We've got an order coming from an integrator who fits out demonstration benches, and this one is for a single university robotics lab. They need a small desktop robot arm that students can stand around and watch work, with everything visible. It'll be about 5 a year, so treat it as a hand-built product. The tool face has to point straight up, out sideways at any bearing, or down to within 20° of vertical, and it mustn't get stuck or wind up its leads when it passes through upright. Reach is at least 200 mm from the base's centre line to the middle of the tool face, with a 50 g tool. A full swing from one side to the other should take no more than 1.5 s.

It lives indoors at 15 to 30 °C under a shelf, so without its tool it has to stay below 400 mm in every position. The stand must fit a 380 mm circle; a switch may sit beside it. Staff carry it between rooms in one hand, so 1.2 kg at most. Their tools bolt on with four M3 screws on a 40 mm circle, round a 20 mm opening for the tool's lead, and the screws go in up to 5.5 mm. Power is their 12 V, 60 W desk supply with a 5.5 x 2.5 mm barrel plug; the computer comes in on a micro-B USB lead. Students must be able to cut motor power by hand without the computer losing contact with the arm.

We're a 3D printing shop, so the arm should be mostly our own prints. We have hand reamers and a drill press but no mill or lathe, and one technician puts it together. Flat sheet cutting can go out. Please keep bought parts and outside work under €900 an arm.

The designer's answer:

**Pointing anywhere without a dead spot**

The tool face must go from straight up to 160° away from it, at any bearing, and pass through upright freely. A turntable with two hinges fails there: near upright the turntable has to spin half round to change sides, and it winds the leads. A crossed-pivot joint avoids the turntable, but at 90° of tilt the tool lies along one of its axes and that axis no longer moves it. Its cross also sits where the lead should run.

I choose a joint that behaves like one sphere rolling on another. Two plates are joined by three legs, and the line between the plates' centres leans by half the bend. For 90° of bend each driven knuckle turns only 45° either way. The middle stays open for a cable.

One stage gives 90°, so I need two. A third would add about 140 mm of height and break the 400 mm limit.

In each leg a knuckle turns on a radial pivot of the lower plate, a link follows on a cross pivot, and a second knuckle hangs from the opposite side of the upper plate. Straight links would all cross at the stage's centre, so each bows aside: by 44 mm below and 37 mm above. The lower links are 88 mm between pivots, the upper ones 76 mm. Upright, the lower sphere centres are 42 + √(88² − 60²) = 106 mm apart, the upper ones 39 + √(76² − 54²) = 92 mm.

The linkage has more constraints than it needs. Over the cone the legs disagree by up to 1.3 mm. The upper plate tilts about a degree to suit and the bows twist by up to a degree, which I estimate costs a knuckle 0.13 N m.

**What the knuckles must hold**

The worst case is the lower stage bent 90° with the upper stage straight. I estimate 125 g in the lower legs, 200 g in the middle block, 100 g in the upper legs and 35 g in the end disc, plus the 50 g tool. Each mass times its lever on the bend adds up to 0.045 kg m, or 0.44 N m. A knuckle turns half as fast as the bend, so the knuckles together must supply 0.88 N m. At the worst bearing two of them share it: 0.44 N m each, or 0.57 N m with the twist.

Small bus servos of 20 x 34 x 26 mm stall at 1 N m and bear a third of that for long. Coupled directly, 0.33 N m is too little. Bigger servos cost more and make the drums taller, so I gear the small ones. A 13-tooth pinion on a 36-tooth sector gives 2.77:1, and at 93% efficiency 0.86 N m for long. The upper stage needs only about 0.2 N m; 26 teeth give it 0.62 N m.

Two servos a stage would match its two freedoms and save money. But at some bearings one knuckle would carry 0.88 + 0.13 = 1.0 N m, over its 0.86. So all three legs are driven, and the controller keeps the tangents of a stage's three knuckle angles summing to zero, or the servos fight each other.

A lower knuckle runs at 71 rpm / 2.77 = 154°/s unloaded, and at about 120°/s with 0.57 N m on it. A full swing is 90° at the knuckle, so 0.75 s plus acceleration.

**Teeth and pivots in printed plastic**

The gears are module 1.5 and 8 mm wide. At servo stall a pinion tooth loaded at its tip sees 84 N; with a 3.4 mm lever and a root 2.9 mm thick that is about 25 MPa, half of what breaks solid PLA; notch and fatigue at the root are to be tested. Pinions and sectors are printed on their faces, so that each layer of the teeth is a whole profile and bending doesn't peel layers apart.

A printed slip fit needs about 0.3 mm, which over a 13 mm eye is 1.3° of wobble, and each leg has four pivots. So every pivot gets two 4 x 9 x 4 mm ball bearings in reamed seats, on a 4 mm shoulder screw in reamed holes. The lock nut seats on the screw's shoulder, so no plastic is clamped.

The lower cross pivots have their bearings 10 mm apart. At full stall most of the 2.6 N m falls on those 10 mm, the rest passing as a side force. I estimate 230 N on a bearing rated at 225 N static. I therefore limit each servo to 0.4 A, about 1 N m at a lower knuckle and 90 N on a bearing. The same 1 N m bends the 13 x 8 mm bow at 1000 / 139 = 7 MPa. The links are printed flat, so that the beads run round the bow.

**Three servos in a flat drum**

The servos lie on their sides between floor and frame, horns outward. The lower drum is 120 mm across and 33 mm high: floor 6, gap 16, frame 6, top plate 5. A servo is 20 mm thick, so the frame has pockets 4.8 mm deep. The sectors reach down through slots to their pinions. The middle block is built the same way, 100 mm across and 29 mm high, and its floor is also the lower stage's upper plate.

Lining up a servo, a pinion and an outer bearing across three prints would be hopeless. So each servo has its own bracket, which holds the bearing too. The technician runs the pinion's axle into that bearing first and tightens the servo's screws afterwards.

**Standing on the bench**

At full reach the moving masses and tool pull the whole arm's centre of gravity about 60 mm off its axis. Four plain feet on a 105 mm radius would put the tipping edge between two of them at 105 / √2 = 74 mm. Three toes on each foot carry the outer pads to 162 mm and the edge to about 115 mm.

The four-armed star that joins the feet is 4 mm plate, laser-cut outside. I take aluminium: at about 70 GPa against 3 GPa, a printed one of the same shape would bend over twenty times as far. It weighs about 108 g. Steel would add another 200 g, too much of the margin under 1.2 kg.

**Process at five a year**

No mould pays at this volume and we can't mill, so the other structural pieces are PLA prints. We ream the bearing seats and pivot holes by hand, and melt threaded inserts in for the machine screws. PLA softens early, so the base floor has a vent under each servo, and the servos switch off at 50 °C.

**Wires and the stop switch**

A board in a cup under the star fuses the supply to each stage. Three-wire leads chain each stage's servos. The upper stage's feed, a 3 mm cable, runs up the open middle of the lower joint and is tied on the axis at both plates. The distance between centres stays within 1.5%, so the cable is hardly pulled. The stop switch sits in a small box on the supply lead. With it open, USB keeps the controller alive, and a diode keeps that power off the servos.

**Building and repair**

The drives are built in their brackets and screwed to the floors; frame and top plate close each drum. The sectors go in upright. Then come board, feet, drum and hub, then the links, one leg at a time, and last the switch box. With the wiring done, a 2 mm pin through lug and fan holds each sector upright while its servo's zero is stored. The hub comes off alone with four screws. A servo is the slow repair, because its stage must come apart first.

**Check against the brief**

- Direction: met. Two stages of 90° reach straight down, with the face 72 mm above the table. Nothing spins at upright, so no lead winds up.
- Reach: met, 76 + 50 + 92 + 13 = 231 mm against 200.
- Payload of 50 g: met on torque, 0.57 N m against 0.86; to be tested.
- Swing in 1.5 s: about 0.75 s plus acceleration; to be tested.
- Height: met. 337 mm upright, about 360 mm at the rim with the disc tilted, under 400.
- Stand: met, 333 mm across the toes, of 380.
- Mass: estimated at 0.9 to 1.03 kg; to be weighed.
- Supply: met. Six servos at 0.4 A draw 2.4 A of the 5 A.
- Tool face and USB socket: met. M3 inserts on 40 mm, a 20 mm hole, 6.5 mm of depth for 5.5 mm of screw; micro-B.
- Motor cut-off: the switch opens the motors' supply; that the controller stays in contact over USB is to be tested. The encoders lose power too; the buyer must say whether contact with the controller alone will do.
- Cost: not costed. Small geared servos, PLA prints and a single laser-cut plate serve it, but all bought parts, plate and bus board must be priced against the €900.
- Everything visible: not wholly. The bearing blocks hide the pinions, and the hub the board; both need windows.
- Room at 30 °C: not shown. The vents open into the hub, so print temperatures under load must be measured.

Some weak spots stay open. At full reach I expect 6 to 9 mm of sag, and 0.2 mm of backlash is 0.4° at a lower sector. The encoders sit on the servos, so they see neither. There are no brakes: with the power cut the arm sinks until a bow lies on its plate, so it should be driven there first. A student's stop can't wait for that, so brakes or balance springs must be worked out. There are no hard stops, and at 96° a bow touches the plate, so the 90° limit rests on the controller until stops are added to the plates.

design.py (build123d, millimetres) builds the pieces and their assembly, and ends with product, the parts list, where each made piece names the folder of its shop programs. Its other words: bodies: what moves as one, the first standing still; joins: how the copies of a body hold; joints: a tree, each at 0 in the pose drawn; flexible: thin and springy; loops: pins that close a linkage; couples: gears, screws, belts and cables; cables: drawn only; order: each copy with the way it comes from, and how far; show: about six seconds of the product at work; yearly: how many are made in a year; spec: the ratings, loads, sizes and flows of such a product; drives: what moves each axis; tools: tool points with their payload. Part 1 of 2:

FILE: design.py
"""Desktop robot arm of two stacked sphere rolling joints, each driven by three bus servos through printed gears."""

import math
from collections import defaultdict
from dataclasses import dataclass

from build123d import *


# Fits
PLAY = 0.3  # between printed pieces that slip together
LAYER = 0.2  # of the prints
LEAD_IN = 0.4  # chamfer at mouths and on the plates' edges
M2_HOLE, M3_HOLE, M4_HOLE = 2.4, 3.3, 4.5  # clearance holes
M2_HEAD_ROOM, M3_HEAD_ROOM = 4.6, 6.4  # counterbores
M3_NUT, M3_NUT_H, LOCK_NUT_H = 5.5, 2.4, 4  # ISO 10511
INSERT_D, INSERT_L = 4, 4  # M3 heat-set insert
FOOT_INSERT_D, FOOT_INSERT_L = 5, 6  # M4 heat-set insert
TAPPING_D, TAPPING_PILOT, TAPPING_L = 2.2, 1.8, 6.5  # ST2.2 screw
DOWEL_D, DOWEL_L = 2, 6  # ISO 2338
DOWEL_TIGHT, DOWEL_SLIP, DOWEL_DEEP = DOWEL_D - 0.01, DOWEL_D + 0.1, DOWEL_L / 2 + 1  # reamed and drilled

# Pivots: two ball bearings, pressed home in an eye, on a shoulder screw that lies in reamed holes of both cheeks.
# The lock nut seats on the screw's shoulder, so that no plastic and no bearing is clamped; 0.5 N m.
BEARING_BORE, BEARING_D, BEARING_W = 4, 9, 4  # 684ZZ, static rating 225 N
INNER_RING_D, OUTER_RING_BORE, RACE_D, RACE_W = 5.6, 6, 4.8, 1.4
SEAT_D = BEARING_D - 0.03  # reamed, a press fit
SHOULDER_D = 8.2  # bears on the outer ring only
PIN_HEAD_D, PIN_HEAD_H, PIN_THREAD, PIN_NECK = 6, 2, 5, (2.3, 0.8)  # low-head shoulder screw, 4 h8 with an M3 end
PIN_HOLE = BEARING_BORE + 0.02  # reamed through both cheeks in line
BOSS_H, BOSS_D = 0.7, 5.4  # cone that leads the eye in and guides its inner ring
END_PLAY = 0.2  # of an eye between its two cones
SIDE_GAP = BOSS_H + END_PLAY / 2
EYE_D = 13  # also the width of the links
RADIAL_W = EYE_D  # over the bearings of a radial pivot
LUG_T, CHEEK = 3.5, 3  # thickness of the paired lugs and of the forks' cheeks
NUT_POCKET, NUT_GRIP = 1.6, 0.05  # the nut is pressed in, so that it stays there while its screw is entered
LUG_R, LUG_FOOT = 6, 20
FORK_DEPTH = EYE_D / 2 + 1  # from the pivot to the bridge
RIG_D, RIG_R = 2, 9.5  # a 2 mm pin through outer lug and fan holds a sector upright while its servo's zero is stored

# Gears
MODULE, PRESSURE_ANGLE, ROOT_FILLET, GEAR_EFFICIENCY = 1.5, 20, 0.5, 0.93
PINION_TEETH, PINION_SHIFT, SECTOR_SHIFT = 13, 0.4, 0.2
BACKLASH = 0.2  # taken off the sectors' teeth alone
GEAR_W, SLOT_PLAY = 8, 1
CROWN_H, CROWN_PLAY = 1.2, 0.1  # the pinion's teeth run on over the horn's rim, and centre it there
PINION_R = MODULE * (PINION_TEETH / 2 + PINION_SHIFT + 1)
PINION_PIT = (14, 2)  # length and depth of the pit that clears it in a drum's floor

# Bus servo with the faces of a Dynamixel XC330; it lies on its side
SERVO_W, SERVO_L, SERVO_H = 20, 34, 26
SERVO_STALL, SERVO_RPM = 1, 71  # N m and free speed at 12 V; a third of stall is borne for long
VOLTS, SUPPLY_AMPS, STAGE_AMPS = 12, 5, 2.7  # the desk supply; three servos stalled, with no current limit set
SERVO_NEAR = 9.5  # from the output's axis to the nearer end
SERVO_MIDDLE = SERVO_NEAR - SERVO_L / 2
SERVO_HOLES = [(SERVO_MIDDLE + y, z) for y in (-15, 15) for z in (-8, 8)]  # 30 x 16, parallel to the output, in the back and in the horn's side
SERVO_SCREW_D, SERVO_PILOT, SERVO_SCREW_L, HORN_SCREW_L = 2, 1.6, 8, 12  # tapping screws
HORN_D, HORN_H, HORN_SUNK, HORN_PCD, HORN_WELL = 16, 3, 2, 12, (5, 1.6)
HORN_HOLE = SERVO_SCREW_D + 0.1  # drilled close in the pinion, so that the screws drive it as pins
SOCKET_Y, SOCKET_Z = -13.5, 7.3  # at both long edges of the back: the lead comes in below, and goes on above
PLUG_W, PLUG_T, PLUG_L, PLUG_IN, PLUG_KEY = 9.5, 3.1, 6.5, 4.4, 0.7  # JST EHR-3
SOCKET_W, SOCKET_T, SOCKET_H = 10, 4.8, 6
PLUG_GRIP = 0.04  # how much narrower a socket is than its plug

# Servo bracket: a wall behind the servo, an arm along its near end, and the block that holds the pinion's outer bearing.
# Its sizes are measured from the horn's face and the output's axis.
BLOCK_W, BLOCK_FROM = 22, 10.6
WALL_T, WALL_PAST, ARM_H, ARM_OUT = 3, 1, 11.4, 15.4
WALL_BACK = -SERVO_H - WALL_T
AXIS_H = SERVO_W / 2 + 0.4  # the servo hangs clear of floor and frame, and finds its place on the axle before its screws are tightened
DRIFT_D = BEARING_D + 0.8  # lets the reamer, the bearing and its drift through the wall
HEEL_W, HEEL_H = 7, 5.4  # behind the wall
BRACKET_SCREWS, BRACKET_DOWELS = [(14.5, 7.5), (WALL_BACK - HEEL_W / 2, 0)], [(13.5, 0), (WALL_BACK - HEEL_W / 2, -4.5)]
BRACKET_SEAT = 2  # floor left under the screws' heads
AXLE_L = 12  # a shoulder screw, seated on the pinion's insert; it slides freely in the outer bearing

# Drums: floor, servos, frame, top plate
POST_D, POST_ANGLE, COLLAR_H = 8, 40, 3
POST_SUNK = 1.6  # the middle posts stand in sockets
GUIDE_L, GUIDE_T, GUIDE_H = 8, 2.5, 5  # tabs under the frame that lead the servos into their pockets
SPIGOT_D, SPIGOT_IN, SPIGOT_PLAY = 6, 1, 0.2  # locates frame and top plate
SPIGOT_SLOT = 0.6  # the base's posts are part of its floor, so their holes are this much longer along the radius
STACK_SCREW_L = 30
HEAD_ROOM, WIRE_ROOM = 2.3, 8  # behind a bracket's wall
FRAME_HOLLOW, VENT, VENT_AT = 64, (13, 22), (-16.5, -4)  # the base frame's hollow middle; a vent in the floor under each base servo
CABLE_HOLE = 12  # passes a plug
TIE_POST, TIE_POST_H, FEED_TURN = 4, 7, -115  # the feed is tied on the drum's axis, with its hole to this side
LEGS = (0, 120, 240)


@dataclass(frozen=True)
class Stage:
    name: str
    plate_d: float
    floor_d: float
    floor_t: float
    gap: float  # between floor and frame
    frame_t: float
    top_t: float
    post_r: float
    horn: float  # from the drum's axis to the servo's horn
    teeth: int  # of the sector's full circle
    sector_teeth: int
    rise: float  # of the radial pivots over the top plate
    circle: float  # radius on which the cross pivots lie
    offset: float  # from a radial to its cross pivot; it keeps the distance between the sphere centres within 1.5%
    link: float  # between a link's pivots
    bow: float
    flat: float  # length of the bow's middle
    bar: float  # thickness of the bow
    bridge: float  # thickness of a fork's bridge
    cross_w: float  # over the bearings of a cross pivot
    bend: float

    @property
    def tip_r(self):
        return MODULE * (self.teeth / 2 + SECTOR_SHIFT + 1)

    @property
    def root(self):
        """From the drum's axis to the middle of a sector's hub."""
        return self.horn + GEAR_W - RADIAL_W / 2

    @property
    def height(self):
        return self.floor_t + self.gap + self.frame_t + self.top_t

    @property
    def drop(self):
        """How far the pinion's axis lies below the sector's."""
        return self.gap + self.frame_t + self.top_t + self.rise - AXIS_H

    @property
    def side(self):
        """How far the pinion's axis lies beside the sector's."""
        return math.sqrt((self.tip_r + PINION_R - 2 * MODULE) ** 2 - self.drop**2)


LOWER = Stage("lower", plate_d=120, floor_d=117, floor_t=6, gap=16, frame_t=6, top_t=5, post_r=53, horn=37, teeth=36, sector_teeth=12, rise=14,
              circle=30, offset=21, link=88, bow=44, flat=25, bar=8, bridge=6, cross_w=14, bend=86)
UPPER = Stage("upper", plate_d=100, floor_d=100, floor_t=4, gap=18, frame_t=4, top_t=3, post_r=45, horn=29, teeth=26, sector_teeth=11, rise=12,
              circle=27, offset=19.5, link=76, bow=37, flat=24, bar=6, bridge=4, cross_w=12, bend=90)
HANG = 9  # of the radial pivots under a stage's upper plate
DRUM_TURN, BEND_WAY = -69, 60  # first leg from +x; each stage leans this far round from its first leg
KNUCKLE_RANGE = 45  # to each side; the controller keeps a stage's bend within twice this angle
BOW_TWIST = 2  # degrees that a bow may twist between its forks

# End disc
DISC_D, DISC_T, DISC_HOLE = 92, 4, 20
OPENING_D, OPENING_R, OPENING_ANGLE = 8, 39, -22
TOOL_PCD, TOOL_DEEP = 40, 6.5  # four M3 inserts, and the room for their screws

# Stand
STAR_TURN, STAR_TOP, STAR_T = -13, 28, 4
STAR_R, STAR_TIP_R, STAR_HUB_R, STAR_ARM_W, STAR_HOLE = 105, 7, 52, 36, 66
STAR_WINDOW_D, STAR_WINDOW_R = 14, 50  # lighten the arms under the drum
FOOT_D, FOOT_LIFT = 20, 1.4
TOE_L, TOE_ROOT_W, TOE_TIP_W, TOE_ROOT_H, TOE_TIP_H = 62, 16, 10, 20, 5
PAD_D, PAD_H = 6, 2
HUB_D, HUB_BOTTOM, HUB_WALL, HUB_FLOOR, HUB_EDGE = 120, 4, 3, 2, 2
HUB_SCREW_R, HUB_SCREW_ANGLE, HUB_SCREW_L, HUB_BOSS_D = 44, 50, 25, 10
DRUM_SCREW_R, DRUM_SCREW_ANGLE, DRUM_SCREW_L = 38, 65, 8  # hold the drum on the star while the hub is off
DRUM_DOWEL_R, DRUM_DOWEL_ANGLE = 40, 105  # two dowels locate it there

# Bus board in the hub
BOARD_L, BOARD_W, BOARD_T, BOARD_R = 76, 45, 1.6, 3
BOARD_X, BOARD_TURN, BOARD_LIFT, BOARD_BOSS_D = 9, 10, 4, 5.6
BOARD_HOLES, BOARD_HOLE_D = [(x, y) for x in (-34, 34) for y in (-18.75, 18.75)], 2.4
NANO_AT, NANO_L, NANO_W, NANO_ROWS, NANO_PINS, NANO_PITCH = (16.3, 6), 43.2, 17.8, 15.24, 15, 2.54  # Arduino Nano outline
NANO_LIFT, USB_Z, USB_OUT = 2.5, 5.4, 1.5
USB_SHELL, USB_GRIP = (6.5, 6.85, 1.8), (20, 10.6, 7)  # micro-B plug: length, width, height
USB_IN = 5
BUS_SOCKETS, BUS_PITCH = [(-18, 0), (-10, 0)], 2.5  # JST EH: lower stage, upper stage
POWER_AT, POWER_PITCH, POWER_Z = (8, -9.5), 3.96, 4  # JST B2PS-VH, side entry
POWER_PLUG, POWER_IN, POWER_SOCKET_L, POWER_SOCKET_H = (13, 7.9, 6), 6.2, 13.4, 8.5
LEAD_D, WIRE_D, CORES = 3, 1.3, (-1, 0, 1)  # sheathed leads; the single wires of the bus: ground, 12 V, data
TIE_W, TIE_T, TIE_HEAD = 2.5, 1, 4
ANCHOR_L, ANCHOR_SLOT, HUB_ANCHOR_X = 9, 3.4, 52.2

# Switch box
BOX_W, BOX_L, BOX_H, BOX_WALL, BOX_R = 36, 64, 26, 2, 3
BOX_AT, BOX_TURN = (55, -159), -7
BOX_SCREWS, BOX_BOSS, BOX_SCREW_L = [(x, y) for x in (-12.5, 12.5) for y in (-14, 26.5)], 7, 9.5  # the front pair leaves a spanner room at the DC socket's nut
BOX_BOTTOM_T, BOX_HEAD_SUNK = 4, 2
BOX_LEAD_X, BOX_ANCHOR_Y, SWITCH_Y, JACK_Z = -6, 20.5, 0, 14
SWITCH_L, SWITCH_W, SWITCH_RIM, SWITCH_CUT, SWITCH_DEPTH, SWITCH_TILT = 21, 15, 2, (19.4, 13), 12.5, 10
SWITCH_TABS, SWITCH_TAB = (0, 7), (0.8, 4.8, 7.5)
JACK_D, JACK_FLATS, JACK_L, JACK_FLANGE, JACK_MOUTH, JACK_PIN, JACK_DEEP = 12, 11, 14, (13.8, 2), 6.3, 2.45, 10  # 5.5 x 2.5 barrel
JACK_NUT, JACK_TAGS, JACK_TAG = (14, 4.3), (0, -4), (2.2, 0.4, 4.5)

UP = (Align.CENTER, Align.CENTER, Align.MIN)
DOWN = (Align.CENTER, Align.CENTER, Align.MAX)
BOARD_Z = HUB_BOTTOM + HUB_FLOOR + BOARD_LIFT
POWER_LEAD_Z = BOARD_Z + BOARD_T + POWER_Z
BOX_LEAD_Z = BOX_BOTTOM_T + 1.6 + TIE_POST + LEAD_D / 2


def polar(r, angle):
    return r * math.cos(math.radians(angle)), r * math.sin(math.radians(angle))


FEED_HOLE, TIE_X = polar((CABLE_HOLE - LEAD_D) / 2, FEED_TURN), -LEAD_D / 2 - LEAD_IN - 0.1


# Features that several pieces share


def revolved(outline):
    """A solid of revolution about z, from (radius, z) points."""
    with BuildPart(mode=Mode.PRIVATE) as solid:
        with BuildSketch(Plane.XZ):
            Polygon(*outline, align=None)
        revolve(axis=Axis.Z)
    return solid.part


def bore(d, depth):
    """A hole down from z = 0, with a lead-in."""
    return revolved([(0, -depth), (d / 2, -depth), (d / 2, -LEAD_IN), (d / 2 + LEAD_IN, 0), (0, 0)])


def bearing_seats(length):
    """A bearing seat at each end of an eye, with the shoulder between."""
    end, floor = length / 2, length / 2 - BEARING_W
    half = [(SHOULDER_D / 2, floor), (SEAT_D / 2, floor), (SEAT_D / 2, end - LEAD_IN), (SEAT_D / 2 + LEAD_IN, end), (0, end)]
    return revolved([(r, -z) for r, z in reversed(half)] + half)


def bed_recess(d, depth, hole):
    """A recess up from the print bed at z = 0. Two layers bridge it crosswise, so that the hole above needs no support."""
    with BuildPart(mode=Mode.PRIVATE) as recess:
        Cylinder(d / 2, depth, align=UP)
        with BuildSketch(Plane.XY.offset(depth)):
            Circle(d / 2)
            Rectangle(hole, 2 * d, mode=Mode.INTERSECT)
        extrude(amount=LAYER)
        Box(hole, hole, depth + 2 * LAYER, align=UP)
    return recess.part


def ring_boss():
    return revolved([(0, 0), (BOSS_D / 2 + BOSS_H, 0), (BOSS_D / 2, BOSS_H), (0, BOSS_H)])


def nut_pocket(depth):
    """Down from z = 0, with two corners on the x axis."""
    with BuildPart(mode=Mode.PRIVATE) as pocket:
        with BuildSketch():
            RegularPolygon((M3_NUT - NUT_GRIP) / 2, 6, major_radius=False)
        extrude(amount=-depth)
    return pocket.part


def lug(height, thickness):
    """A tapered lug on z = 0, from x = 0 to its thickness, with its pivot along x at that height."""
    reach = math.hypot(LUG_FOOT / 2, height)
    y, z = polar(LUG_R, math.degrees(math.atan2(-height, LUG_FOOT / 2) + math.acos(LUG_R / reach)))
    with BuildPart(mode=Mode.PRIVATE) as solid:
        with BuildSketch(Plane.YZ):
            with BuildLine():
                Polyline((-y, height + z), (-LUG_FOOT / 2, 0), (LUG_FOOT / 2, 0), (y, height + z))
                ThreePointArc((y, height + z), (0, height + LUG_R), (-y, height + z))
            make_face()
        extrude(amount=thickness)
    return solid.part


def pin_length(width, cheek):
    """The shoulder of the screw through an eye of that width and its two cheeks."""
    return round(width + 2 * (SIDE_GAP + cheek) - NUT_POCKET)


def lug_pair(radius, height):
    """Two lugs on z = 0 that hold a knuckle between them, at that radius; the inner one takes the nut."""
    inside = RADIAL_W / 2 + SIDE_GAP
    with BuildPart(mode=Mode.PRIVATE) as pair:
        with Locations((radius + inside, 0, 0), (radius - inside - LUG_T, 0, 0)):
            add(lug(height, LUG_T))
        with Locations(*[Location((radius + way * inside, 0, height), (0, -90 * way, 0)) for way in (1, -1)]):
            add(ring_boss())
        with Locations(Location((radius - inside - LUG_T, 0, height), (0, -90, 0))):
            add(nut_pocket(NUT_POCKET), mode=Mode.SUBTRACT)
        with Locations(Location((radius + inside + LUG_T, 0, height), (0, 90, 0))):
            add(bore(PIN_HOLE, 2 * (inside + LUG_T)), mode=Mode.SUBTRACT)
    return pair.part


def lug_mouths(radius, height):
    """Where the pins enter the three outer lugs of a plate's face at z = 0, z pointing out of them."""
    return [Rot(Z=leg) * Location((radius + RADIAL_W / 2 + SIDE_GAP + LUG_T, 0, height), (0, 90, 0)) for leg in LEGS]


def eye_outline(length):
    """A strip of the eyes' width, round about two pivots this far apart; the rounds meet the print bed at 45 degrees."""
    r = EYE_D / 2
    land, slope = r * math.tan(math.radians(22.5)), r * math.sqrt(0.5)  # flats in place of a full round
    with BuildSketch(mode=Mode.PRIVATE) as outline:
        with BuildLine():
            for way, y in ((1, length), (-1, 0)):
                ThreePointArc((slope, y + way * slope), (0, y + way * r), (-slope, y + way * slope))
            for x in (1, -1):
                Polyline((x * slope, -slope), (x * r, -land), (x * r, length + land), (x * slope, length + slope))
        make_face()
    return outline.sketch


def tooth(teeth, shift, thinning=0):
    """One involute tooth on the +x axis, with a fillet from each flank to the root circle."""
    pitch, pressure = MODULE * teeth / 2, math.radians(PRESSURE_ANGLE)
    base, root, tip = pitch * math.cos(pressure), pitch + (shift - 1.25) * MODULE, pitch + (shift + 1) * MODULE
    half = (MODULE * (math.pi / 2 + 2 * shift * math.tan(pressure)) - thinning) / (2 * pitch) + math.tan(pressure) - pressure
    fillet_r = max(ROOT_FILLET, (base**2 - root**2) / (2 * root))

    def unrolled(length, way, beyond=0):
        """The end of a line of that length, unwound from the base circle, or a point beyond it."""
        return Vector(base, way * (length + beyond)).rotate(Axis.Z, way * math.degrees(half - length / base))

    start, end = math.sqrt((root + fillet_r) ** 2 - base**2) - fillet_r, math.sqrt(tip**2 - base**2)
    with BuildSketch(mode=Mode.PRIVATE) as outline:
        with BuildLine():
            feet = [unrolled(start, way, fillet_r).normalized() for way in (1, -1)]
            for way, foot in zip((1, -1), feet):
                Spline(*[unrolled(start + (end - start) * (k / 5) ** 0.7, way) for k in range(6)])
                RadiusArc(unrolled(start, way), foot * root, way * fillet_r)
            ThreePointArc(unrolled(end, 1), (tip, 0), unrolled(end, -1))
            Polyline(feet[0] * root, feet[0] * (root - 0.5), feet[1] * (root - 0.5), feet[1] * root)
        make_face()
    return outline.sketch


def plate(d, thickness, hole, at=(0, 0)):
    """A round plate on z = 0 with a hole for the cables, its edges broken."""
    with BuildPart(mode=Mode.PRIVATE) as disc:
        Cylinder(d / 2, thickness, align=UP)
        with Locations(at):
            Hole(hole / 2)
        chamfer(disc.edges().filter_by(GeomType.CIRCLE), LEAD_IN)
    return disc.part


def sector_slots(stage, outer):
    """The three slots through which the sectors reach their pinions; outer is measured from the horn."""
    reach = math.sqrt((stage.tip_r + SLOT_PLAY) ** 2 - stage.rise**2)
    back, inner = stage.side + PINION_R + SLOT_PLAY, CROWN_H + SIDE_GAP
    with BuildSketch(mode=Mode.PRIVATE) as slots:
        for leg in LEGS:
            with Locations(Rot(Z=leg) * Pos(stage.horn - inner, -back)):
                RectangleRounded(outer + inner, reach + back, 0.5, align=(Align.MIN, Align.MIN))
    return slots.sketch


def spigot_slots():
    """Three radial slots, which centre a plate on the base's posts however differently the two prints shrink."""
    with BuildSketch(mode=Mode.PRIVATE) as slots:
        with PolarLocations(LOWER.post_r, 3, POST_ANGLE):
            SlotCenterToCenter(SPIGOT_SLOT, SPIGOT_D + SPIGOT_PLAY)
    return slots.sketch


def tie_post():
    """Stands at the edge of the feed's hole; a cable tie binds the feed to it."""
    with BuildPart(mode=Mode.PRIVATE) as post:
        with Locations((TIE_X - TIE_POST / 2, 0, 0)):
            Box(TIE_POST, TIE_POST, TIE_POST_H, align=UP)
    return post.part


def tie_anchor(height):
    """A bridge along x on z = 0: the lead lies on it, and a cable tie passes under it."""
    with BuildPart(mode=Mode.PRIVATE) as anchor:
        Box(ANCHOR_L, TIE_POST, height, align=UP)
        Box(ANCHOR_SLOT, TIE_POST, height - TIE_POST, align=UP, mode=Mode.SUBTRACT)
    return anchor.part


# Stand


def star_outline():
    with BuildSketch(mode=Mode.PRIVATE) as star:
        root = math.sqrt(STAR_HUB_R**2 - (STAR_ARM_W / 2) ** 2)
        dx, dy = STAR_R - root, STAR_ARM_W / 2
        x, y = polar(STAR_TIP_R, math.degrees(math.atan2(dy, -dx) - math.acos(STAR_TIP_R / math.hypot(dx, dy))))
        with BuildLine():
            for angle in range(0, 360, 90):
                a, b, c, d, e, f, g = (Vector(p).rotate(Axis.Z, angle) for p in ((root, -dy), (STAR_R + x, -y), (STAR_R + STAR_TIP_R, 0), (STAR_R + x, y), (root, dy), polar(STAR_HUB_R, 45), (dy, root)))
                Line(a, b)
                ThreePointArc(b, c, d)
                Line(d, e)
                ThreePointArc(e, f, g)
        make_face()
        fillet(star.vertices().filter_by(lambda v: math.hypot(v.X, v.Y) < STAR_HUB_R + 1), 5)
    return star.sketch


def star_room():
    """The star's outline with play, for the pockets that locate it."""
    with BuildSketch(mode=Mode.PRIVATE) as room:
        add(star_outline())
        offset(amount=PLAY)
    return room.sketch


def make_star():
    with BuildPart() as star:
        with BuildSketch():
            add(star_outline())
            Circle(STAR_HOLE / 2, mode=Mode.SUBTRACT)
            with PolarLocations(STAR_WINDOW_R, 4):
                Circle(STAR_WINDOW_D / 2, mode=Mode.SUBTRACT)
            with PolarLocations(STAR_R, 4):
                Circle(M4_HOLE / 2, mode=Mode.SUBTRACT)
            with PolarLocations(HUB_SCREW_R, 4, HUB_SCREW_ANGLE):
                Circle(M3_HOLE / 2, mode=Mode.SUBTRACT)
            with PolarLocations(DRUM_SCREW_R, 3, DRUM_SCREW_ANGLE):
                Circle(M3_HOLE / 2, mode=Mode.SUBTRACT)
            with PolarLocations(DRUM_DOWEL_R, 2, DRUM_DOWEL_ANGLE):
                Circle(DOWEL_SLIP / 2, mode=Mode.SUBTRACT)
        extrude(amount=STAR_T)
    return star.part


def make_foot():
    """A post on three toes; its top takes one tip of the star."""
    height, tip = STAR_TOP - FOOT_LIFT, TOE_L - TOE_TIP_W / 2
    with BuildPart() as toe:
        with BuildSketch():
            with BuildLine():
                Polyline((tip, TOE_TIP_W / 2), (0, TOE_ROOT_W / 2), (0, -TOE_ROOT_W / 2), (tip, -TOE_TIP_W / 2))
                TangentArc((tip, -TOE_TIP_W / 2), (tip, TOE_TIP_W / 2), tangent=(2 * tip, TOE_ROOT_W - TOE_TIP_W))
            make_face()
        extrude(amount=height)
        split(bisect_by=Plane((FOOT_D / 2, 0, TOE_ROOT_H), z_dir=(TOE_ROOT_H - TOE_TIP_H, 0, TOE_L - FOOT_D / 2)), keep=Keep.BOTTOM)
        fillet(toe.faces().sort_by(Axis.Z)[-1].edges().filter_by(lambda e: e.center().X > 1), 2)
    with BuildPart() as foot:
        Cylinder(FOOT_D / 2, height, align=UP)
        chamfer(foot.edges().group_by(Axis.Z)[-1], 0.8)
        with PolarLocations(0, 3):
            add(toe.part)
        with BuildSketch(Plane.XY.offset(height)):
            with Locations((-STAR_R, 0)):
                add(star_room())
        extrude(amount=-STAR_T, mode=Mode.SUBTRACT)
        with Locations((0, 0, height - STAR_T)):
            Cylinder(FOOT_INSERT_D / 2, FOOT_INSERT_L + 2, align=DOWN, mode=Mode.SUBTRACT)
        with PolarLocations(tip, 3):
            Cylinder((PAD_D + PLAY) / 2, PAD_H - FOOT_LIFT, align=UP, mode=Mode.SUBTRACT)
    return foot.part


def make_hub():
    """The cup under the star, which houses the bus board."""
    height, seat = STAR_TOP - HUB_BOTTOM - LEAD_IN, STAR_TOP - STAR_T - HUB_BOTTOM
    with BuildPart() as hub:
        Cylinder(HUB_D / 2, height, align=UP)
        chamfer(hub.edges().group_by(Axis.Z)[0], HUB_EDGE)
        fillet(hub.edges().group_by(Axis.Z)[-1], 1.5)
        with Locations((0, 0, HUB_FLOOR)):
            Cylinder(HUB_D / 2 - HUB_WALL, height, align=UP, mode=Mode.SUBTRACT)
        with BuildSketch(Plane.XY.offset(seat)):
            add(star_room())
        extrude(amount=STAR_T, mode=Mode.SUBTRACT)
        with PolarLocations(HUB_SCREW_R, 4, HUB_SCREW_ANGLE):
            Cylinder(HUB_BOSS_D / 2, seat, align=UP)
            Cylinder(M3_HOLE / 2, seat, align=UP, mode=Mode.SUBTRACT)
            add(bed_recess(M3_HEAD_ROOM, STAR_TOP + INSERT_L - HUB_SCREW_L - HUB_BOTTOM, M3_HOLE), mode=Mode.SUBTRACT)
        with Locations(*[Rot(Z=BOARD_TURN) * Pos(BOARD_X + x, y, HUB_FLOOR + BOARD_LIFT) for x, y in BOARD_HOLES]):
            Cylinder(BOARD_BOSS_D / 2, BOARD_LIFT, align=DOWN)
            Cylinder(TAPPING_PILOT / 2, HUB_FLOOR + BOARD_LIFT, align=DOWN, mode=Mode.SUBTRACT)
        with Locations(Rot(Z=BOARD_TURN) * Pos(HUB_ANCHOR_X, POWER_AT[1], HUB_FLOOR)):
            add(tie_anchor(POWER_LEAD_Z - LEAD_D / 2 - HUB_BOTTOM - HUB_FLOOR))
        with BuildSketch(Plane.YZ.rotated((0, 0, BOARD_TURN)).offset(HUB_D / 2)):  # notches for the USB plug and the power lead
            with Locations((NANO_AT[1], BOARD_Z + BOARD_T + USB_Z - USB_GRIP[2] / 2 - 1 - HUB_BOTTOM)):
                RectangleRounded(USB_GRIP[1] + 2, height, 1, align=(Align.CENTER, Align.MIN))
            with Locations((POWER_AT[1], POWER_LEAD_Z - LEAD_D / 2 - 0.5 - HUB_BOTTOM)):
                RectangleRounded(LEAD_D + 1, height, 1.9, align=(Align.CENTER, Align.MIN))
        extrude(amount=-HUB_WALL - 1.5, mode=Mode.SUBTRACT)
    return hub.part


# Drums


def bracket_places(stage):
    """Where a drum's three brackets stand, on the floor's top."""
    return [Rot(Z=leg) * Pos(stage.horn, -stage.side, stage.floor_t) for leg in LEGS]


def drum_floor(stage):
    """Carries three servo brackets; the stack's screws end in inserts in its underside."""
    with BuildPart(mode=Mode.PRIVATE) as floor:
        add(plate(stage.floor_d, stage.floor_t, CABLE_HOLE, FEED_HOLE) if stage is UPPER else plate(stage.floor_d, stage.floor_t, 2 * CABLE_HOLE))
        with Locations(*[at * Pos(x, y, -stage.floor_t) for at in bracket_places(stage) for x, y in BRACKET_SCREWS]):
            Cylinder(M2_HOLE / 2, stage.floor_t, align=UP, mode=Mode.SUBTRACT)
            if stage is LOWER:
                add(bed_recess(M2_HEAD_ROOM, stage.floor_t - BRACKET_SEAT, M2_HOLE), mode=Mode.SUBTRACT)
            else:
                Cylinder(M2_HEAD_ROOM / 2, stage.floor_t - BRACKET_SEAT, align=UP, mode=Mode.SUBTRACT)
        with Locations(*[at * Pos(x, y) for at in bracket_places(stage) for x, y in BRACKET_DOWELS]):
            add(bore(DOWEL_SLIP, stage.floor_t), mode=Mode.SUBTRACT)
        with Locations(*[at * Pos((GEAR_W - CROWN_H) / 2) for at in bracket_places(stage)]):
            Box(GEAR_W + CROWN_H + 1.2, *PINION_PIT, align=DOWN, mode=Mode.SUBTRACT)
        with PolarLocations(stage.post_r, 3, POST_ANGLE):
            Cylinder(M3_HOLE / 2, stage.floor_t, align=UP, mode=Mode.SUBTRACT)
            Cylinder(INSERT_D / 2, INSERT_L, align=UP, mode=Mode.SUBTRACT)
    return floor.part


def head_depth(stage):
    """How far the stack screws' heads are sunk in the top plate."""
    return 2.4 if stage is LOWER else 0


def drum_post(stage, sunk=0):
    """Stands on a floor, or sunk in it, bears the frame, and locates frame and top plate by its spigot, whose end bears the screw's load."""
    step, top = stage.gap - COLLAR_H, stage.gap + stage.frame_t + SPIGOT_IN
    foot = [(POST_D / 2 - LEAD_IN, -sunk), (POST_D / 2, LEAD_IN - sunk)] if sunk else [(POST_D / 2, 0)]
    return revolved([(M3_HOLE / 2, -sunk), *foot, (POST_D / 2, step), (SPIGOT_D / 2, step), (SPIGOT_D / 2, top - LEAD_IN), (SPIGOT_D / 2 - LEAD_IN, top), (M3_HOLE / 2, top)])


BLOCK_MOUTH = Location((BLOCK_FROM, 0, AXIS_H), (0, -90, 0))  # of the outer bearing's seat, z pointing out of it
WALL_MOUTHS = [Location((WALL_BACK, y, AXIS_H + z), (0, -90, 0)) for y, z in SERVO_HOLES]


def servo_bracket(stage):
    """Holds a servo and its pinion's outer bearing in line; it stands on z = 0, and the frame bears on its wall and block."""
    near, far = SERVO_NEAR + PLAY, SERVO_NEAR - SERVO_L - WALL_PAST
    with BuildPart(mode=Mode.PRIVATE) as bracket:
        with BuildSketch() as block:
            with Locations((BLOCK_FROM, 0)):
                Rectangle(stage.plate_d / 2, BLOCK_W, align=(Align.MIN, Align.CENTER))
            with Locations((-stage.horn, stage.side)):
                Circle(stage.plate_d / 2 - 0.5, mode=Mode.INTERSECT)
            fillet(block.vertices().group_by(Axis.X)[-1], 1.5)
        extrude(amount=stage.gap)
        with Locations((WALL_BACK, far)):  # wall
            Box(WALL_T, near - far, 2 * AXIS_H, align=Align.MIN)
        with BuildSketch():  # arm
            Polygon((WALL_BACK, near), (BLOCK_FROM + WALL_T, near), (BLOCK_FROM + WALL_T, BLOCK_W / 2), (BLOCK_FROM, ARM_OUT), (-HORN_H - WALL_T, ARM_OUT),
                    (-HORN_H - 3 * WALL_T, near + WALL_T), (-SERVO_H, near + WALL_T), align=None)
        extrude(amount=ARM_H)
        with BuildSketch():  # heel
            with Locations((WALL_BACK, -2)):
                RectangleRounded(2 * HEEL_W, 11, 2)
                Rectangle(HEEL_W, 11, align=(Align.MIN, Align.CENTER), mode=Mode.SUBTRACT)
        extrude(amount=HEEL_H)
        with BuildSketch(Plane.YZ.offset(-CROWN_H - SIDE_GAP)):  # room for the pinion
            with Locations((0, AXIS_H + PINION_R)):
                SlotCenterToCenter(2 * PINION_R, 2 * (PINION_R + 0.6), rotation=90)
        extrude(amount=CROWN_H + SIDE_GAP + BLOCK_FROM, mode=Mode.SUBTRACT)
        with Locations(*[(WALL_BACK, SOCKET_Y, z) for z in (0, 2 * AXIS_H)]):  # windows for the plugs
            Box(WALL_T, PLUG_W + 1, 2 * HEEL_H + 0.8, align=(Align.MIN, Align.CENTER, Align.CENTER), mode=Mode.SUBTRACT)
        with Locations(*WALL_MOUTHS):
            Cylinder(M2_HOLE / 2, WALL_T, align=DOWN, mode=Mode.SUBTRACT)
        with Locations(BLOCK_MOUTH):
            add(bore(SEAT_D, BEARING_W), mode=Mode.SUBTRACT)
            Cylinder(SHOULDER_D / 2, stage.plate_d / 4, align=DOWN, mode=Mode.SUBTRACT)
            Cylinder(DRIFT_D / 2, BLOCK_FROM - WALL_BACK, align=UP, mode=Mode.SUBTRACT)
        with Locations(*BRACKET_SCREWS):
            Cylinder(TAPPING_PILOT / 2, HEEL_H, align=UP, mode=Mode.SUBTRACT)
        with Locations(*BRACKET_DOWELS):
            add(bore(DOWEL_TIGHT, DOWEL_DEEP), rotation=(180, 0, 0), mode=Mode.SUBTRACT)
    return bracket.part


def drum_frame(stage):
    """Lies over the servos and on their brackets, its underside on z = 0; its pockets stop short of its top face."""
    places = [at * Pos(Z=-stage.floor_t) for at in bracket_places(stage)]
    with BuildPart(mode=Mode.PRIVATE) as frame:
        add(plate(stage.plate_d, stage.frame_t, CABLE_HOLE if stage is UPPER else 2 * CABLE_HOLE))
        with Locations(*[at * Pos(2 * PLAY - HORN_H, SERVO_NEAR - SERVO_L + 3) for at in places]):
            Box(GUIDE_T, GUIDE_L, GUIDE_H, align=(Align.MIN, Align.MIN, Align.MAX))
        with PolarLocations(stage.post_r, 3, POST_ANGLE):
            Cylinder(POST_D / 2 + 0.5, COLLAR_H, align=DOWN)
        extrude(sector_slots(stage, BLOCK_FROM), amount=stage.frame_t, mode=Mode.SUBTRACT)
        with BuildSketch():  # pockets for servo, wall, horn and the upper plug's wires
            with Locations(*[at * Pos(WALL_BACK - HEAD_ROOM, SERVO_NEAR + 2 * PLAY) for at in places]):
                RectangleRounded(HEAD_ROOM - WALL_BACK - HORN_H + 2 * PLAY, SERVO_L + WALL_PAST + 3 * PLAY, 0.5, align=(Align.MIN, Align.MAX))
            with Locations(*[at * Pos(-HORN_H / 2) for at in places]):
                Rectangle(HORN_H, 2 * (PINION_R + SLOT_PLAY))
            with Locations(*[at * Pos(WALL_BACK, SOCKET_Y + 3) for at in places]):
                RectangleRounded(2 * WIRE_ROOM, PLUG_W + 6, 2)
            if stage is LOWER:
                Circle(FRAME_HOLLOW / 2)
        extrude(amount=2 * AXIS_H - stage.gap, mode=Mode.SUBTRACT)
        with PolarLocations(stage.post_r, 3, POST_ANGLE):
            Hole((SPIGOT_D + SPIGOT_PLAY) / 2)
    return frame.part


def drum_top(stage):
    """Closes a drum; three pairs of lugs hold the sector knuckles."""
    with BuildPart(mode=Mode.PRIVATE) as top:
        add(plate(stage.plate_d, stage.top_t, CABLE_HOLE, FEED_HOLE if stage is LOWER else (0, 0)))
        with Locations((0, 0, stage.top_t)):
            with PolarLocations(0, 3):
                add(lug_pair(stage.root, stage.rise))
            with Locations(*lug_mouths(stage.root, stage.rise - RIG_R)):
                Cylinder(RIG_D / 2, LUG_T, align=DOWN, mode=Mode.SUBTRACT)
        extrude(sector_slots(stage, GEAR_W + SIDE_GAP), amount=stage.top_t, mode=Mode.SUBTRACT)
        with PolarLocations(stage.post_r, 3, POST_ANGLE):
            Cylinder(M3_HOLE / 2, stage.top_t, align=UP, mode=Mode.SUBTRACT)
            add(bed_recess(SPIGOT_D + SPIGOT_PLAY, SPIGOT_IN, M3_HOLE), mode=Mode.SUBTRACT)
    return top.part


STAR_DOWELS = [Pos(*polar(DRUM_DOWEL_R, DRUM_DOWEL_ANGLE + STAR_TURN - DRUM_TURN + a)) * Rot(X=180) for a in (0, 180)]  # in the base floor's underside


def make_base_floor():
    with BuildPart() as floor:
        add(drum_floor(LOWER))
        with Locations((0, 0, LOWER.floor_t)):
            with PolarLocations(LOWER.post_r, 3, POST_ANGLE):
                add(drum_post(LOWER))
        for radius, count, angle in ((HUB_SCREW_R, 4, HUB_SCREW_ANGLE), (DRUM_SCREW_R, 3, DRUM_SCREW_ANGLE)):
            with PolarLocations(radius, count, angle + STAR_TURN - DRUM_TURN):
                Cylinder(INSERT_D / 2, INSERT_L + 0.8, align=UP, mode=Mode.SUBTRACT)
        with Locations(*STAR_DOWELS):
            add(bore(DOWEL_TIGHT, DOWEL_DEEP), mode=Mode.SUBTRACT)
        with BuildSketch(Plane.XY.offset(LOWER.floor_t)):
            with Locations(*[at * Pos(*VENT_AT, -LOWER.floor_t) for at in bracket_places(LOWER)]):
                RectangleRounded(*VENT, 3)
        extrude(amount=-LOWER.floor_t, mode=Mode.SUBTRACT)
    return floor.part


def make_base_bracket():
    with BuildPart() as bracket:
        add(servo_bracket(LOWER))
    return bracket.part


def make_base_frame():
    with BuildPart() as frame:
        add(drum_frame(LOWER))
        extrude(spigot_slots(), amount=LOWER.frame_t, both=True, mode=Mode.SUBTRACT)
    return frame.part


def make_base_top():
    with BuildPart() as top:
        add(drum_top(LOWER))
        extrude(spigot_slots(), amount=SPIGOT_IN, mode=Mode.SUBTRACT)
        with Locations((0, 0, LOWER.top_t)):
            add(tie_post(), rotation=(0, 0, FEED_TURN))
            with PolarLocations(LOWER.post_r, 3, POST_ANGLE):
                Cylinder(M3_HEAD_ROOM / 2, head_depth(LOWER), align=DOWN, mode=Mode.SUBTRACT)
    return top.part


def make_middle_floor():
    """The lower stage's upper plate, and the floor of the middle block."""
    with BuildPart() as floor:
        add(drum_floor(UPPER))
        with PolarLocations(0, 3):
            add(lug_pair(LOWER.circle, HANG), rotation=(180, 0, 0))
        add(tie_post(), rotation=(180, 0, -FEED_TURN))
        with PolarLocations(UPPER.post_r, 3, POST_ANGLE):  # a boss for each insert, under the post's socket
            Cylinder(POST_D / 2, POST_SUNK, align=DOWN)
            Cylinder(INSERT_D / 2, POST_SUNK, align=DOWN, mode=Mode.SUBTRACT)
            with Locations(Location((0, 0, UPPER.floor_t), (180, 0, 0))):
                add(bed_recess(POST_D + SPIGOT_PLAY, POST_SUNK, INSERT_D), mode=Mode.SUBTRACT)
    return floor.part


def make_middle_bracket():
    with BuildPart() as bracket:
        add(servo_bracket(UPPER))
    return bracket.part


def make_middle_post():
    with BuildPart() as post:
        add(drum_post(UPPER, POST_SUNK))
    return post.part


def make_middle_frame():
    with BuildPart() as frame:
        add(drum_frame(UPPER))
    return frame.part


def make_middle_top():
    with BuildPart() as top:
        add(drum_top(UPPER))
    return top.part


def make_end_disc():
    with BuildPart() as disc:
        add(plate(DISC_D, DISC_T, DISC_HOLE))
        with PolarLocations(OPENING_R, 3, OPENING_ANGLE):
            Hole(OPENING_D / 2)
        with PolarLocations(0, 3):
            add(lug_pair(UPPER.circle, HANG), rotation=(180, 0, 0))
        with Locations((0, 0, DISC_T)):
            with PolarLocations(TOOL_PCD / 2, 4, 45):
                Cylinder(INSERT_D / 2, INSERT_L, align=DOWN, mode=Mode.SUBTRACT)
                Cylinder(M3_HOLE / 2, TOOL_DEEP, align=DOWN, mode=Mode.SUBTRACT)
    return disc.part


# Legs. A sector knuckle's origin is its sphere centre, x its radial pivot, z toward its cross pivot.


def make_pinion():
    """Screwed to the servo's horn at z = 0. Its bore takes an insert from that side, and the axle's shoulder from the other."""
    with BuildPart() as pinion:
        with BuildSketch(Plane.XY.offset(-CROWN_H)):
            Circle(PINION_R - 2.25 * MODULE)
            with PolarLocations(0, PINION_TEETH):
                add(tooth(PINION_TEETH, PINION_SHIFT))
        extrude(amount=CROWN_H + GEAR_W)
        with BuildSketch():  # the crown: what is left of the teeth round the horn
            Circle((HORN_D + CROWN_PLAY) / 2)
            with PolarLocations(0, PINION_TEETH, 180 / PINION_TEETH):
                Rectangle(PINION_R, MODULE, align=(Align.MIN, Align.CENTER))
        extrude(amount=-CROWN_H, mode=Mode.SUBTRACT)
        with PolarLocations(HORN_PCD / 2, 4):
            Hole(HORN_HOLE / 2)
        with Locations((0, 0, GEAR_W)):
            add(bore(INSERT_D, GEAR_W), mode=Mode.SUBTRACT)
    return pinion.part


def sector_knuckle(stage):
    """A toothed fan on a hub, and an arm that leans inward from the hub to the cross pivot."""
    inner, outer = stage.root - RADIAL_W / 2, stage.root + RADIAL_W / 2
    step, root = 360 / stage.teeth, stage.tip_r - 2.25 * MODULE
    first, last = 180 - step / 2, 180 + (stage.sector_teeth - 0.5) * step
    x, z, slope = stage.circle, stage.offset, EYE_D / 2 * math.sqrt(0.5)
    with BuildPart(mode=Mode.PRIVATE) as knuckle:
        with BuildSketch(Plane.YZ.offset(outer)):
            with BuildLine():
                Polyline(polar(root, first), (0, EYE_D / 2 - 1), polar(EYE_D / 2 - 1, last + 90), polar(root, last))
                ThreePointArc(polar(root, last), polar(root, (first + last) / 2), polar(root, first))
            make_face()
            with PolarLocations(0, stage.sector_teeth, 180, stage.sector_teeth * step):
                add(tooth(stage.teeth, SECTOR_SHIFT, BACKLASH))
            with Locations((0, -RIG_R)):
                Circle(RIG_D / 2, mode=Mode.SUBTRACT)
        extrude(amount=GEAR_W, dir=(-1, 0, 0))
        with Locations(hub := Location((stage.root, 0, 0), (0, 90, 0))):
            Cylinder(EYE_D / 2, RADIAL_W)
        with BuildSketch(Plane.XZ):
            with BuildLine():
                Polyline((x - slope, z - slope), (inner, z - 2 * slope - (inner - x)), (inner, 0), (outer, 0), (outer, z + 2 * slope - (outer - x)), (x + slope, z + slope))
                ThreePointArc((x + slope, z + slope), (x - slope, z + slope), (x - slope, z - slope))
            make_face()
        extrude(amount=stage.cross_w / 2, both=True)
        with Locations(hub):
            add(bearing_seats(RADIAL_W), mode=Mode.SUBTRACT)
        with Locations(Location((x, 0, z), (90, 0, 0))):
            add(bearing_seats(stage.cross_w), mode=Mode.SUBTRACT)
    return knuckle.part


def cross_knuckle(stage):
    """Two eyes at right angles; the origin is the middle of the radial one."""
    with BuildPart(mode=Mode.PRIVATE) as knuckle:
        with BuildSketch(Plane.XZ):
            add(eye_outline(stage.offset))
            Rectangle(2 * EYE_D, 2 * EYE_D, align=(Align.CENTER, Align.MAX), mode=Mode.SUBTRACT)
        extrude(amount=stage.cross_w / 2, both=True)
        Cylinder(EYE_D / 2, RADIAL_W, rotation=(0, 90, 0))
        add(bearing_seats(RADIAL_W), rotation=(0, 90, 0), mode=Mode.SUBTRACT)
        with Locations(Location((0, 0, stage.offset), (90, 0, 0))):
            add(bearing_seats(stage.cross_w), mode=Mode.SUBTRACT)
    return knuckle.part


def fork_mouths(stage):
    """Where the pins enter a link's two forks, z pointing out of them."""
    return [Location((0, -stage.cross_w / 2 - SIDE_GAP - CHEEK, z), (90, 0, 0)) for z in (0, stage.link)]


def bowed_link(stage):
    """A fork at each end of a bar that bows toward -y, round the stage's open middle; the pivots lie along y, at z = 0 and at its length."""
    inside, knee, depth = stage.cross_w / 2 + SIDE_GAP, (stage.link - stage.flat) / 2, FORK_DEPTH + stage.bridge
    outside, side, start = inside + CHEEK, inside + CHEEK - 1, depth - stage.bar / 2 + 0.5
    with BuildPart(mode=Mode.PRIVATE) as link:
        with BuildSketch(Plane.YZ) as shape:
            with BuildLine():
                Polyline((-side, start), (-stage.bow, knee), (-stage.bow, stage.link - knee), (-side, stage.link - start))
                offset(amount=stage.bar / 2)
            make_face()
            for z, way in ((0, 1), (stage.link, -1)):
                with Locations((0, z + way * (depth - EYE_D / 2) / 2)):
                    Rectangle(2 * outside, depth + EYE_D / 2)
                with Locations((0, z)):
                    RectangleRounded(2 * inside, 2 * FORK_DEPTH, 1, mode=Mode.SUBTRACT)
            fillet(shape.vertices().filter_by(lambda v: v.X > inside + 1 and 0 < v.Y < stage.link), 3)
            fillet(shape.vertices().filter_by(lambda v: -stage.bow < v.X < stage.bar - stage.bow and abs(v.X + stage.bow - stage.bar / 2) < 0.01), 3)
        extrude(amount=EYE_D / 2, both=True)
        with BuildSketch(Plane.XZ):
            add(eye_outline(stage.link))
        extrude(amount=2 * stage.bow, both=True, mode=Mode.INTERSECT)
        for z in (0, stage.link):
            with Locations(*[Location((0, way * inside, z), (90 * way, 0, 0)) for way in (1, -1)]):
                add(ring_boss())
            with Locations(Location((0, outside, z), (-90, 0, 0))):
                add(nut_pocket(NUT_POCKET), mode=Mode.SUBTRACT)
        with Locations(*fork_mouths(stage)):
            add(bore(PIN_HOLE, 2 * outside), mode=Mode.SUBTRACT)
    return link.part


def make_lower_sector():
    with BuildPart() as knuckle:
        add(sector_knuckle(LOWER))
    return knuckle.part


def make_upper_sector():
    with BuildPart() as knuckle:
        add(sector_knuckle(UPPER))
    return knuckle.part


def make_lower_knuckle():
    with BuildPart() as knuckle:
        add(cross_knuckle(LOWER))
    return knuckle.part


def make_upper_knuckle():
    with BuildPart() as knuckle:
        add(cross_knuckle(UPPER))
    return knuckle.part


def make_lower_link():
    with BuildPart() as link:
        add(bowed_link(LOWER))
    return link.part


def make_upper_link():
    with BuildPart() as link:
        add(bowed_link(UPPER))
    return link.part


# Electrics


def board_leads():
    """(x, y, d) of the holes for the module's and the sockets' pins."""
    nano = [(NANO_AT[0] + (k - NANO_PINS // 2) * NANO_PITCH, NANO_AT[1] + way * NANO_ROWS / 2, 1) for k in range(NANO_PINS) for way in (1, -1)]
    bus = [(x, y + k * BUS_PITCH, 0.95) for x, y in BUS_SOCKETS for k in (-1, 0, 1)]
    return nano + bus + [(POWER_AT[0], POWER_AT[1] + way * POWER_PITCH / 2, 1.7) for way in (1, -1)]


def make_bus_board():
    with BuildPart() as board:
        with BuildSketch():
            RectangleRounded(BOARD_L, BOARD_W, BOARD_R)
            with Locations(*BOARD_HOLES):
                Circle(BOARD_HOLE_D / 2, mode=Mode.SUBTRACT)
            for x, y, d in board_leads():
                with Locations((x, y)):
                    Circle(d / 2, mode=Mode.SUBTRACT)
        extrude(amount=BOARD_T)
    return board.part


def make_switch_box():
    """Open below; its origin is the middle of its footprint on the table."""
    with BuildPart() as box:
        with BuildSketch():
            RectangleRounded(BOX_W, BOX_L, BOX_R)
        extrude(amount=BOX_H)
        chamfer(box.edges().group_by(Axis.Z)[-1], 0.8)
        with BuildSketch():
            RectangleRounded(BOX_W - 2 * BOX_WALL, BOX_L - 2 * BOX_WALL, BOX_R - BOX_WALL)
        extrude(amount=BOX_H - BOX_WALL, mode=Mode.SUBTRACT)
        with Locations(*[(x, y, BOX_BOTTOM_T) for x, y in BOX_SCREWS]):
            Box(BOX_BOSS, BOX_BOSS, BOX_H - BOX_WALL - BOX_BOTTOM_T, align=UP)
            Cylinder(TAPPING_PILOT / 2, BOX_SCREW_L, align=UP, mode=Mode.SUBTRACT)
        with Locations((0, SWITCH_Y, BOX_H)):
            Box(SWITCH_CUT[1], SWITCH_CUT[0], BOX_WALL, align=DOWN, mode=Mode.SUBTRACT)
        with BuildSketch(Plane.XZ.offset(BOX_L / 2)):  # for the DC socket, whose flats keep it from turning
            with Locations((0, JACK_Z)):
                Circle((JACK_D + PLAY) / 2)
                Rectangle(2 * JACK_D, JACK_FLATS + PLAY, mode=Mode.INTERSECT)
        extrude(amount=-BOX_WALL, mode=Mode.SUBTRACT)
        with BuildSketch(Plane.XZ.offset(-BOX_L / 2)):  # notch for the lead
            with Locations((BOX_LEAD_X, 0)):
                SlotCenterToCenter(2 * BOX_LEAD_Z, LEAD_D + 0.6, rotation=90)
        extrude(amount=BOX_WALL, mode=Mode.SUBTRACT)
    return box.part


def make_box_bottom():
    with BuildPart() as bottom:
        with BuildSketch():
            RectangleRounded(BOX_W - 2 * BOX_WALL - PLAY, BOX_L - 2 * BOX_WALL - PLAY, BOX_R - BOX_WALL)
        extrude(amount=BOX_BOTTOM_T)
        chamfer(bottom.edges().group_by(Axis.Z)[-1], LEAD_IN)
        with Locations(*BOX_SCREWS):
            Hole((TAPPING_D + PLAY) / 2)
            add(bed_recess(M2_HEAD_ROOM, BOX_HEAD_SUNK, TAPPING_D + PLAY), mode=Mode.SUBTRACT)
        with Locations(Location((BOX_LEAD_X, BOX_ANCHOR_Y, BOX_BOTTOM_T), (0, 0, 90))):
            add(tie_anchor(BOX_LEAD_Z - LEAD_D / 2 - BOX_BOTTOM_T))
    return bottom.part


# Bought parts


def plug_outline(tight=0):
    """A three-pin plug seen from its wires, with its key on the +x side."""
    with BuildSketch(mode=Mode.PRIVATE) as outline:
        Rectangle(PLUG_T - tight, PLUG_W - tight)
        with Locations((PLUG_T / 2, 0)):
            Rectangle(2 * PLUG_KEY, 2)
    return outline.sketch


SERVO_SOCKETS = [Plane((PLUG_IN - SERVO_H, SOCKET_Y, way * SOCKET_Z), (0, 0, -way), (-1, 0, 0)).location for way in (-1, 1)]  # their floors, z pointing out


def make_servo_case():
    """The output's axis is x, with the horn's face at x = 0."""
    with BuildPart() as case:
        with BuildSketch(Plane.YZ.offset(-SERVO_H)):
            with Locations((SERVO_MIDDLE, 0)):
                RectangleRounded(SERVO_L, SERVO_W, 2)
        extrude(amount=SERVO_H - HORN_H)
        chamfer(case.faces().filter_by(Axis.X).edges(), 0.5)
        with BuildSketch(Plane.YZ.offset(-HORN_H - 3.5), Plane.YZ.offset(3 - SERVO_H)):  # seams of the three-part case
            with Locations((SERVO_MIDDLE, 0)):
                Rectangle(SERVO_L + 1, SERVO_W + 1)
                RectangleRounded(SERVO_L - 0.5, SERVO_W - 0.5, 1.8, mode=Mode.SUBTRACT)
        extrude(amount=0.3, mode=Mode.SUBTRACT)
        with Locations(Location((-HORN_H, 0, 0), (0, 90, 0))):
            Cylinder(HORN_D / 2 + 0.05, HORN_SUNK + 0.1, align=DOWN, mode=Mode.SUBTRACT)
            Cylinder(3.03, 8, align=DOWN, mode=Mode.SUBTRACT)
        with BuildSketch(Plane.YZ.offset(-SERVO_H)):
            with Locations(*SERVO_HOLES):
                Circle(SERVO_PILOT / 2)
        extrude(amount=SERVO_H - HORN_H, mode=Mode.SUBTRACT)
        with BuildSketch(*[Plane(at) for at in SERVO_SOCKETS]):
            add(plug_outline(PLUG_GRIP))
        extrude(amount=PLUG_IN, mode=Mode.SUBTRACT)
    return case.part


def make_servo_horn():
    with BuildPart() as horn:
        Cylinder(HORN_D / 2, HORN_H + HORN_SUNK, align=DOWN)
        Cylinder(3, HORN_H + 7.9, align=DOWN)
        Cylinder(HORN_WELL[0] / 2, HORN_WELL[1], align=DOWN, mode=Mode.SUBTRACT)
        with PolarLocations(HORN_PCD / 2, 4):
            Hole(SERVO_PILOT / 2)
    return horn.part


def make_bus_plug():
    """Its nose is on z = 0."""
    with BuildPart() as plug:
        extrude(plug_outline(), amount=PLUG_L)
    return plug.part


def make_bus_socket():
    with BuildPart() as socket:
        Box(SOCKET_T, SOCKET_W, SOCKET_H, align=UP)
        with BuildSketch(Plane.XY.offset(SOCKET_H - PLUG_IN)):
            add(plug_outline(PLUG_GRIP))
        extrude(amount=PLUG_IN, mode=Mode.SUBTRACT)
    return socket.part

def make_power_plug(tight=0):
    """Its nose is on x = 0; the rib on top is its key."""
    with BuildPart() as plug:
        Box(POWER_PLUG[0], POWER_PLUG[1] - tight, POWER_PLUG[2], align=(Align.MIN, Align.CENTER, Align.CENTER))
        with Locations((0, 0, POWER_PLUG[2] / 2)):
            Box(POWER_PLUG[0], 2, 1, align=(Align.MIN, Align.CENTER, Align.MIN))
    return plug.part


def make_power_socket():
    with BuildPart() as socket:
        with Locations((-1.5, 0, 0)):
            Box(POWER_SOCKET_L + 1.5, POWER_PLUG[1] + 1.4, POWER_SOCKET_H, align=(Align.MIN, Align.CENTER, Align.MIN))
        with Locations((POWER_SOCKET_L - POWER_IN, 0, POWER_Z)):
            add(make_power_plug(PLUG_GRIP), mode=Mode.SUBTRACT)
    return socket.part


def make_controller():
    with BuildPart() as module:
        with GridLocations(1, NANO_ROWS, 1, 2):
            Box(NANO_PINS * NANO_PITCH, NANO_PITCH, NANO_LIFT, align=UP)
        with Locations((0, 0, NANO_LIFT)):
            Box(NANO_L, NANO_W, BOARD_T, align=UP)
        with Locations((-5, 0, NANO_LIFT + BOARD_T)):
            Box(7, 7, 1, rotation=(0, 0, 45), align=UP)
        with Locations((NANO_L / 2 + USB_OUT, 0, USB_Z)):
            Box(USB_IN + 1, USB_SHELL[1] + 1, 2 * (USB_Z - NANO_LIFT - BOARD_T), align=(Align.MAX, Align.CENTER, Align.CENTER))
            Box(USB_IN, USB_SHELL[1] - PLUG_GRIP, USB_SHELL[2], align=(Align.MAX, Align.CENTER, Align.CENTER), mode=Mode.SUBTRACT)
    return module.part


def make_usb_plug():
    """Its nose is on x = 0."""
    with BuildPart() as plug:
        with Locations((USB_SHELL[0], 0, 0)):
            Box(*USB_GRIP, align=(Align.MIN, Align.CENTER, Align.CENTER))
        fillet(plug.edges().filter_by(Axis.X), 2)
        Box(*USB_SHELL, align=(Align.MIN, Align.CENTER, Align.CENTER))
    return plug.part


def make_cable_tie():
    """Round a post on the -x side and a lead on the +x side."""
    with BuildPart() as tie:
        with BuildSketch():
            with Locations((-TIE_POST / 2, 0)):
                Rectangle(TIE_POST + 2 * TIE_T, TIE_POST + 2 * TIE_T)
            SlotCenterToCenter(LEAD_D, LEAD_D + 2 * TIE_T)
            with Locations((-TIE_POST / 2, TIE_POST / 2 + TIE_HEAD / 2)):
                Rectangle(TIE_HEAD, TIE_HEAD)
            with Locations((-TIE_POST / 2, 0)):
                Rectangle(TIE_POST, TIE_POST, mode=Mode.SUBTRACT)
            SlotCenterToCenter(LEAD_D, LEAD_D, mode=Mode.SUBTRACT)
        extrude(amount=TIE_W / 2, both=True)
    return tie.part


def make_switch_housing():
    with BuildPart() as housing:
        Box(SWITCH_L, SWITCH_W, SWITCH_RIM, align=UP)
        fillet(housing.edges().filter_by(Axis.Z), 1)
        chamfer(housing.faces().sort_by(Axis.Z)[-1].edges(), 0.5)
        Box(SWITCH_CUT[0] - PLAY, SWITCH_CUT[1] - PLAY, SWITCH_DEPTH, align=DOWN)
        with BuildSketch(Plane.XZ):  # snap wedges
            end = (SWITCH_CUT[0] - PLAY) / 2
            Polygon((end, -BOX_WALL), (end + 0.7, -BOX_WALL - 0.2), (end, -8), align=None)
            mirror(about=Plane.YZ)
        extrude(amount=3, both=True)
        with Locations((0, 0, -4.6)):
            Box(SWITCH_CUT[0] - 2.5, SWITCH_CUT[1] - 1.7, SWITCH_L, align=UP, mode=Mode.SUBTRACT)
        with Locations(Location((0, 0, SWITCH_RIM / 2), (90, 0, 0))):
            Cylinder(0.65, SWITCH_CUT[1] - 0.8, mode=Mode.SUBTRACT)
        with Locations(*[(x, 0, -SWITCH_DEPTH) for x in SWITCH_TABS]):
            Box(*SWITCH_TAB, align=DOWN)
    return housing.part


def make_switch_rocker():
    """Level, about its pivot."""
    r = SWITCH_CUT[0] / 2 - 1.4
    top, ends = SWITCH_RIM / 2 + 0.3, r * math.tan(math.radians(SWITCH_TILT))
    with BuildPart() as rocker:
        with BuildSketch(Plane.XZ):
            Circle(r)
            Polygon((0, top), (-r, top + ends), (-r, -2), (r, -2), (r, top + ends), align=None, mode=Mode.INTERSECT)
        extrude(amount=SWITCH_CUT[1] / 2 - 1, both=True)
        Cylinder(0.6, SWITCH_CUT[1] - 0.9, rotation=(90, 0, 0))
    return rocker.part


def make_dc_socket():
    with BuildPart() as socket:
        Cylinder(JACK_D / 2, JACK_L, align=DOWN)
        Box(JACK_D, JACK_FLATS, 2 * JACK_L, mode=Mode.INTERSECT)
        Cylinder(JACK_FLANGE[0] / 2, JACK_FLANGE[1], align=UP)
        chamfer(socket.edges().group_by(Axis.Z)[-1], 0.5)
        with Locations((0, 0, JACK_FLANGE[1] - JACK_DEEP)):
            Cylinder(JACK_MOUTH / 2, JACK_DEEP, align=UP, mode=Mode.SUBTRACT)
            Cylinder(JACK_PIN / 2, JACK_DEEP - 1, align=UP)
        with Locations(*[(0, y, -JACK_L) for y in JACK_TAGS]):
            Box(*JACK_TAG, align=DOWN)
    return socket.part


def make_dc_socket_nut():
    with BuildPart() as nut:
        with BuildSketch(Plane.XY.offset(-BOX_WALL)):
            RegularPolygon(JACK_NUT[0] / 2, 6, major_radius=False)
            Circle(JACK_D / 2, mode=Mode.SUBTRACT)
        extrude(amount=-JACK_NUT[1])
    return nut.part


def make_screw(d, length, head_d, head_h, key):
    """A button or pan head on z = 0, with a hexagon socket or, if key is 0, a cross recess."""
    with BuildPart() as screw:
        Cylinder(head_d / 2, head_h, align=UP)
        fillet(screw.edges().group_by(Axis.Z)[-1], head_h * (0.8 if key else 0.55))
        Cylinder(d / 2, length, align=DOWN)
        with BuildSketch(Plane.XY.offset(head_h)):
            if key:
                RegularPolygon(key / 2, 6, major_radius=False)
            else:
                Rectangle(d, 0.5)
                Rectangle(0.5, d)
        extrude(amount=-0.65 * head_h, mode=Mode.SUBTRACT)
    return screw.part


def make_shoulder_screw(length):
    """Its head bears on z = 0; the ground shoulder has that length."""
    with BuildPart() as screw:
        Cylinder(PIN_HEAD_D / 2, PIN_HEAD_H, align=UP)
        chamfer(screw.edges().group_by(Axis.Z)[-1], 0.3)
        Cylinder(BEARING_BORE / 2, length, align=DOWN)
        chamfer(screw.edges().group_by(Axis.Z)[0], 0.1)
        Cylinder(PIN_NECK[0] / 2, length + PIN_NECK[1], align=DOWN)
        with Locations((0, 0, -length - PIN_NECK[1])):
            Cylinder(1.5, PIN_THREAD - PIN_NECK[1], align=DOWN)
        chamfer(screw.edges().group_by(Axis.Z)[0], 0.3)
        with BuildSketch(Plane.XY.offset(PIN_HEAD_H)):
            RegularPolygon(1, 6, major_radius=False)
        extrude(amount=-1.5, mode=Mode.SUBTRACT)
    return screw.part


def make_bearing_outer_ring():
    with BuildPart() as ring:
        Cylinder(BEARING_D / 2, BEARING_W, align=UP)
        Hole(RACE_D / 2 + 0.05)
        with Locations((0, 0, 0), Location((0, 0, BEARING_W), (180, 0, 0))):
            Cylinder(OUTER_RING_BORE / 2, (BEARING_W - RACE_W) / 2 + 0.05, align=UP, mode=Mode.SUBTRACT)
    return ring.part


def make_bearing_inner_ring():
    with BuildPart() as ring:
        Cylinder(RACE_D / 2, BEARING_W, align=UP)
        with Locations((0, 0, 0), Location((0, 0, BEARING_W), (180, 0, 0))):
            Cylinder(INNER_RING_D / 2, (BEARING_W - RACE_W) / 2, align=UP)
        Hole(BEARING_BORE / 2)
    return ring.part
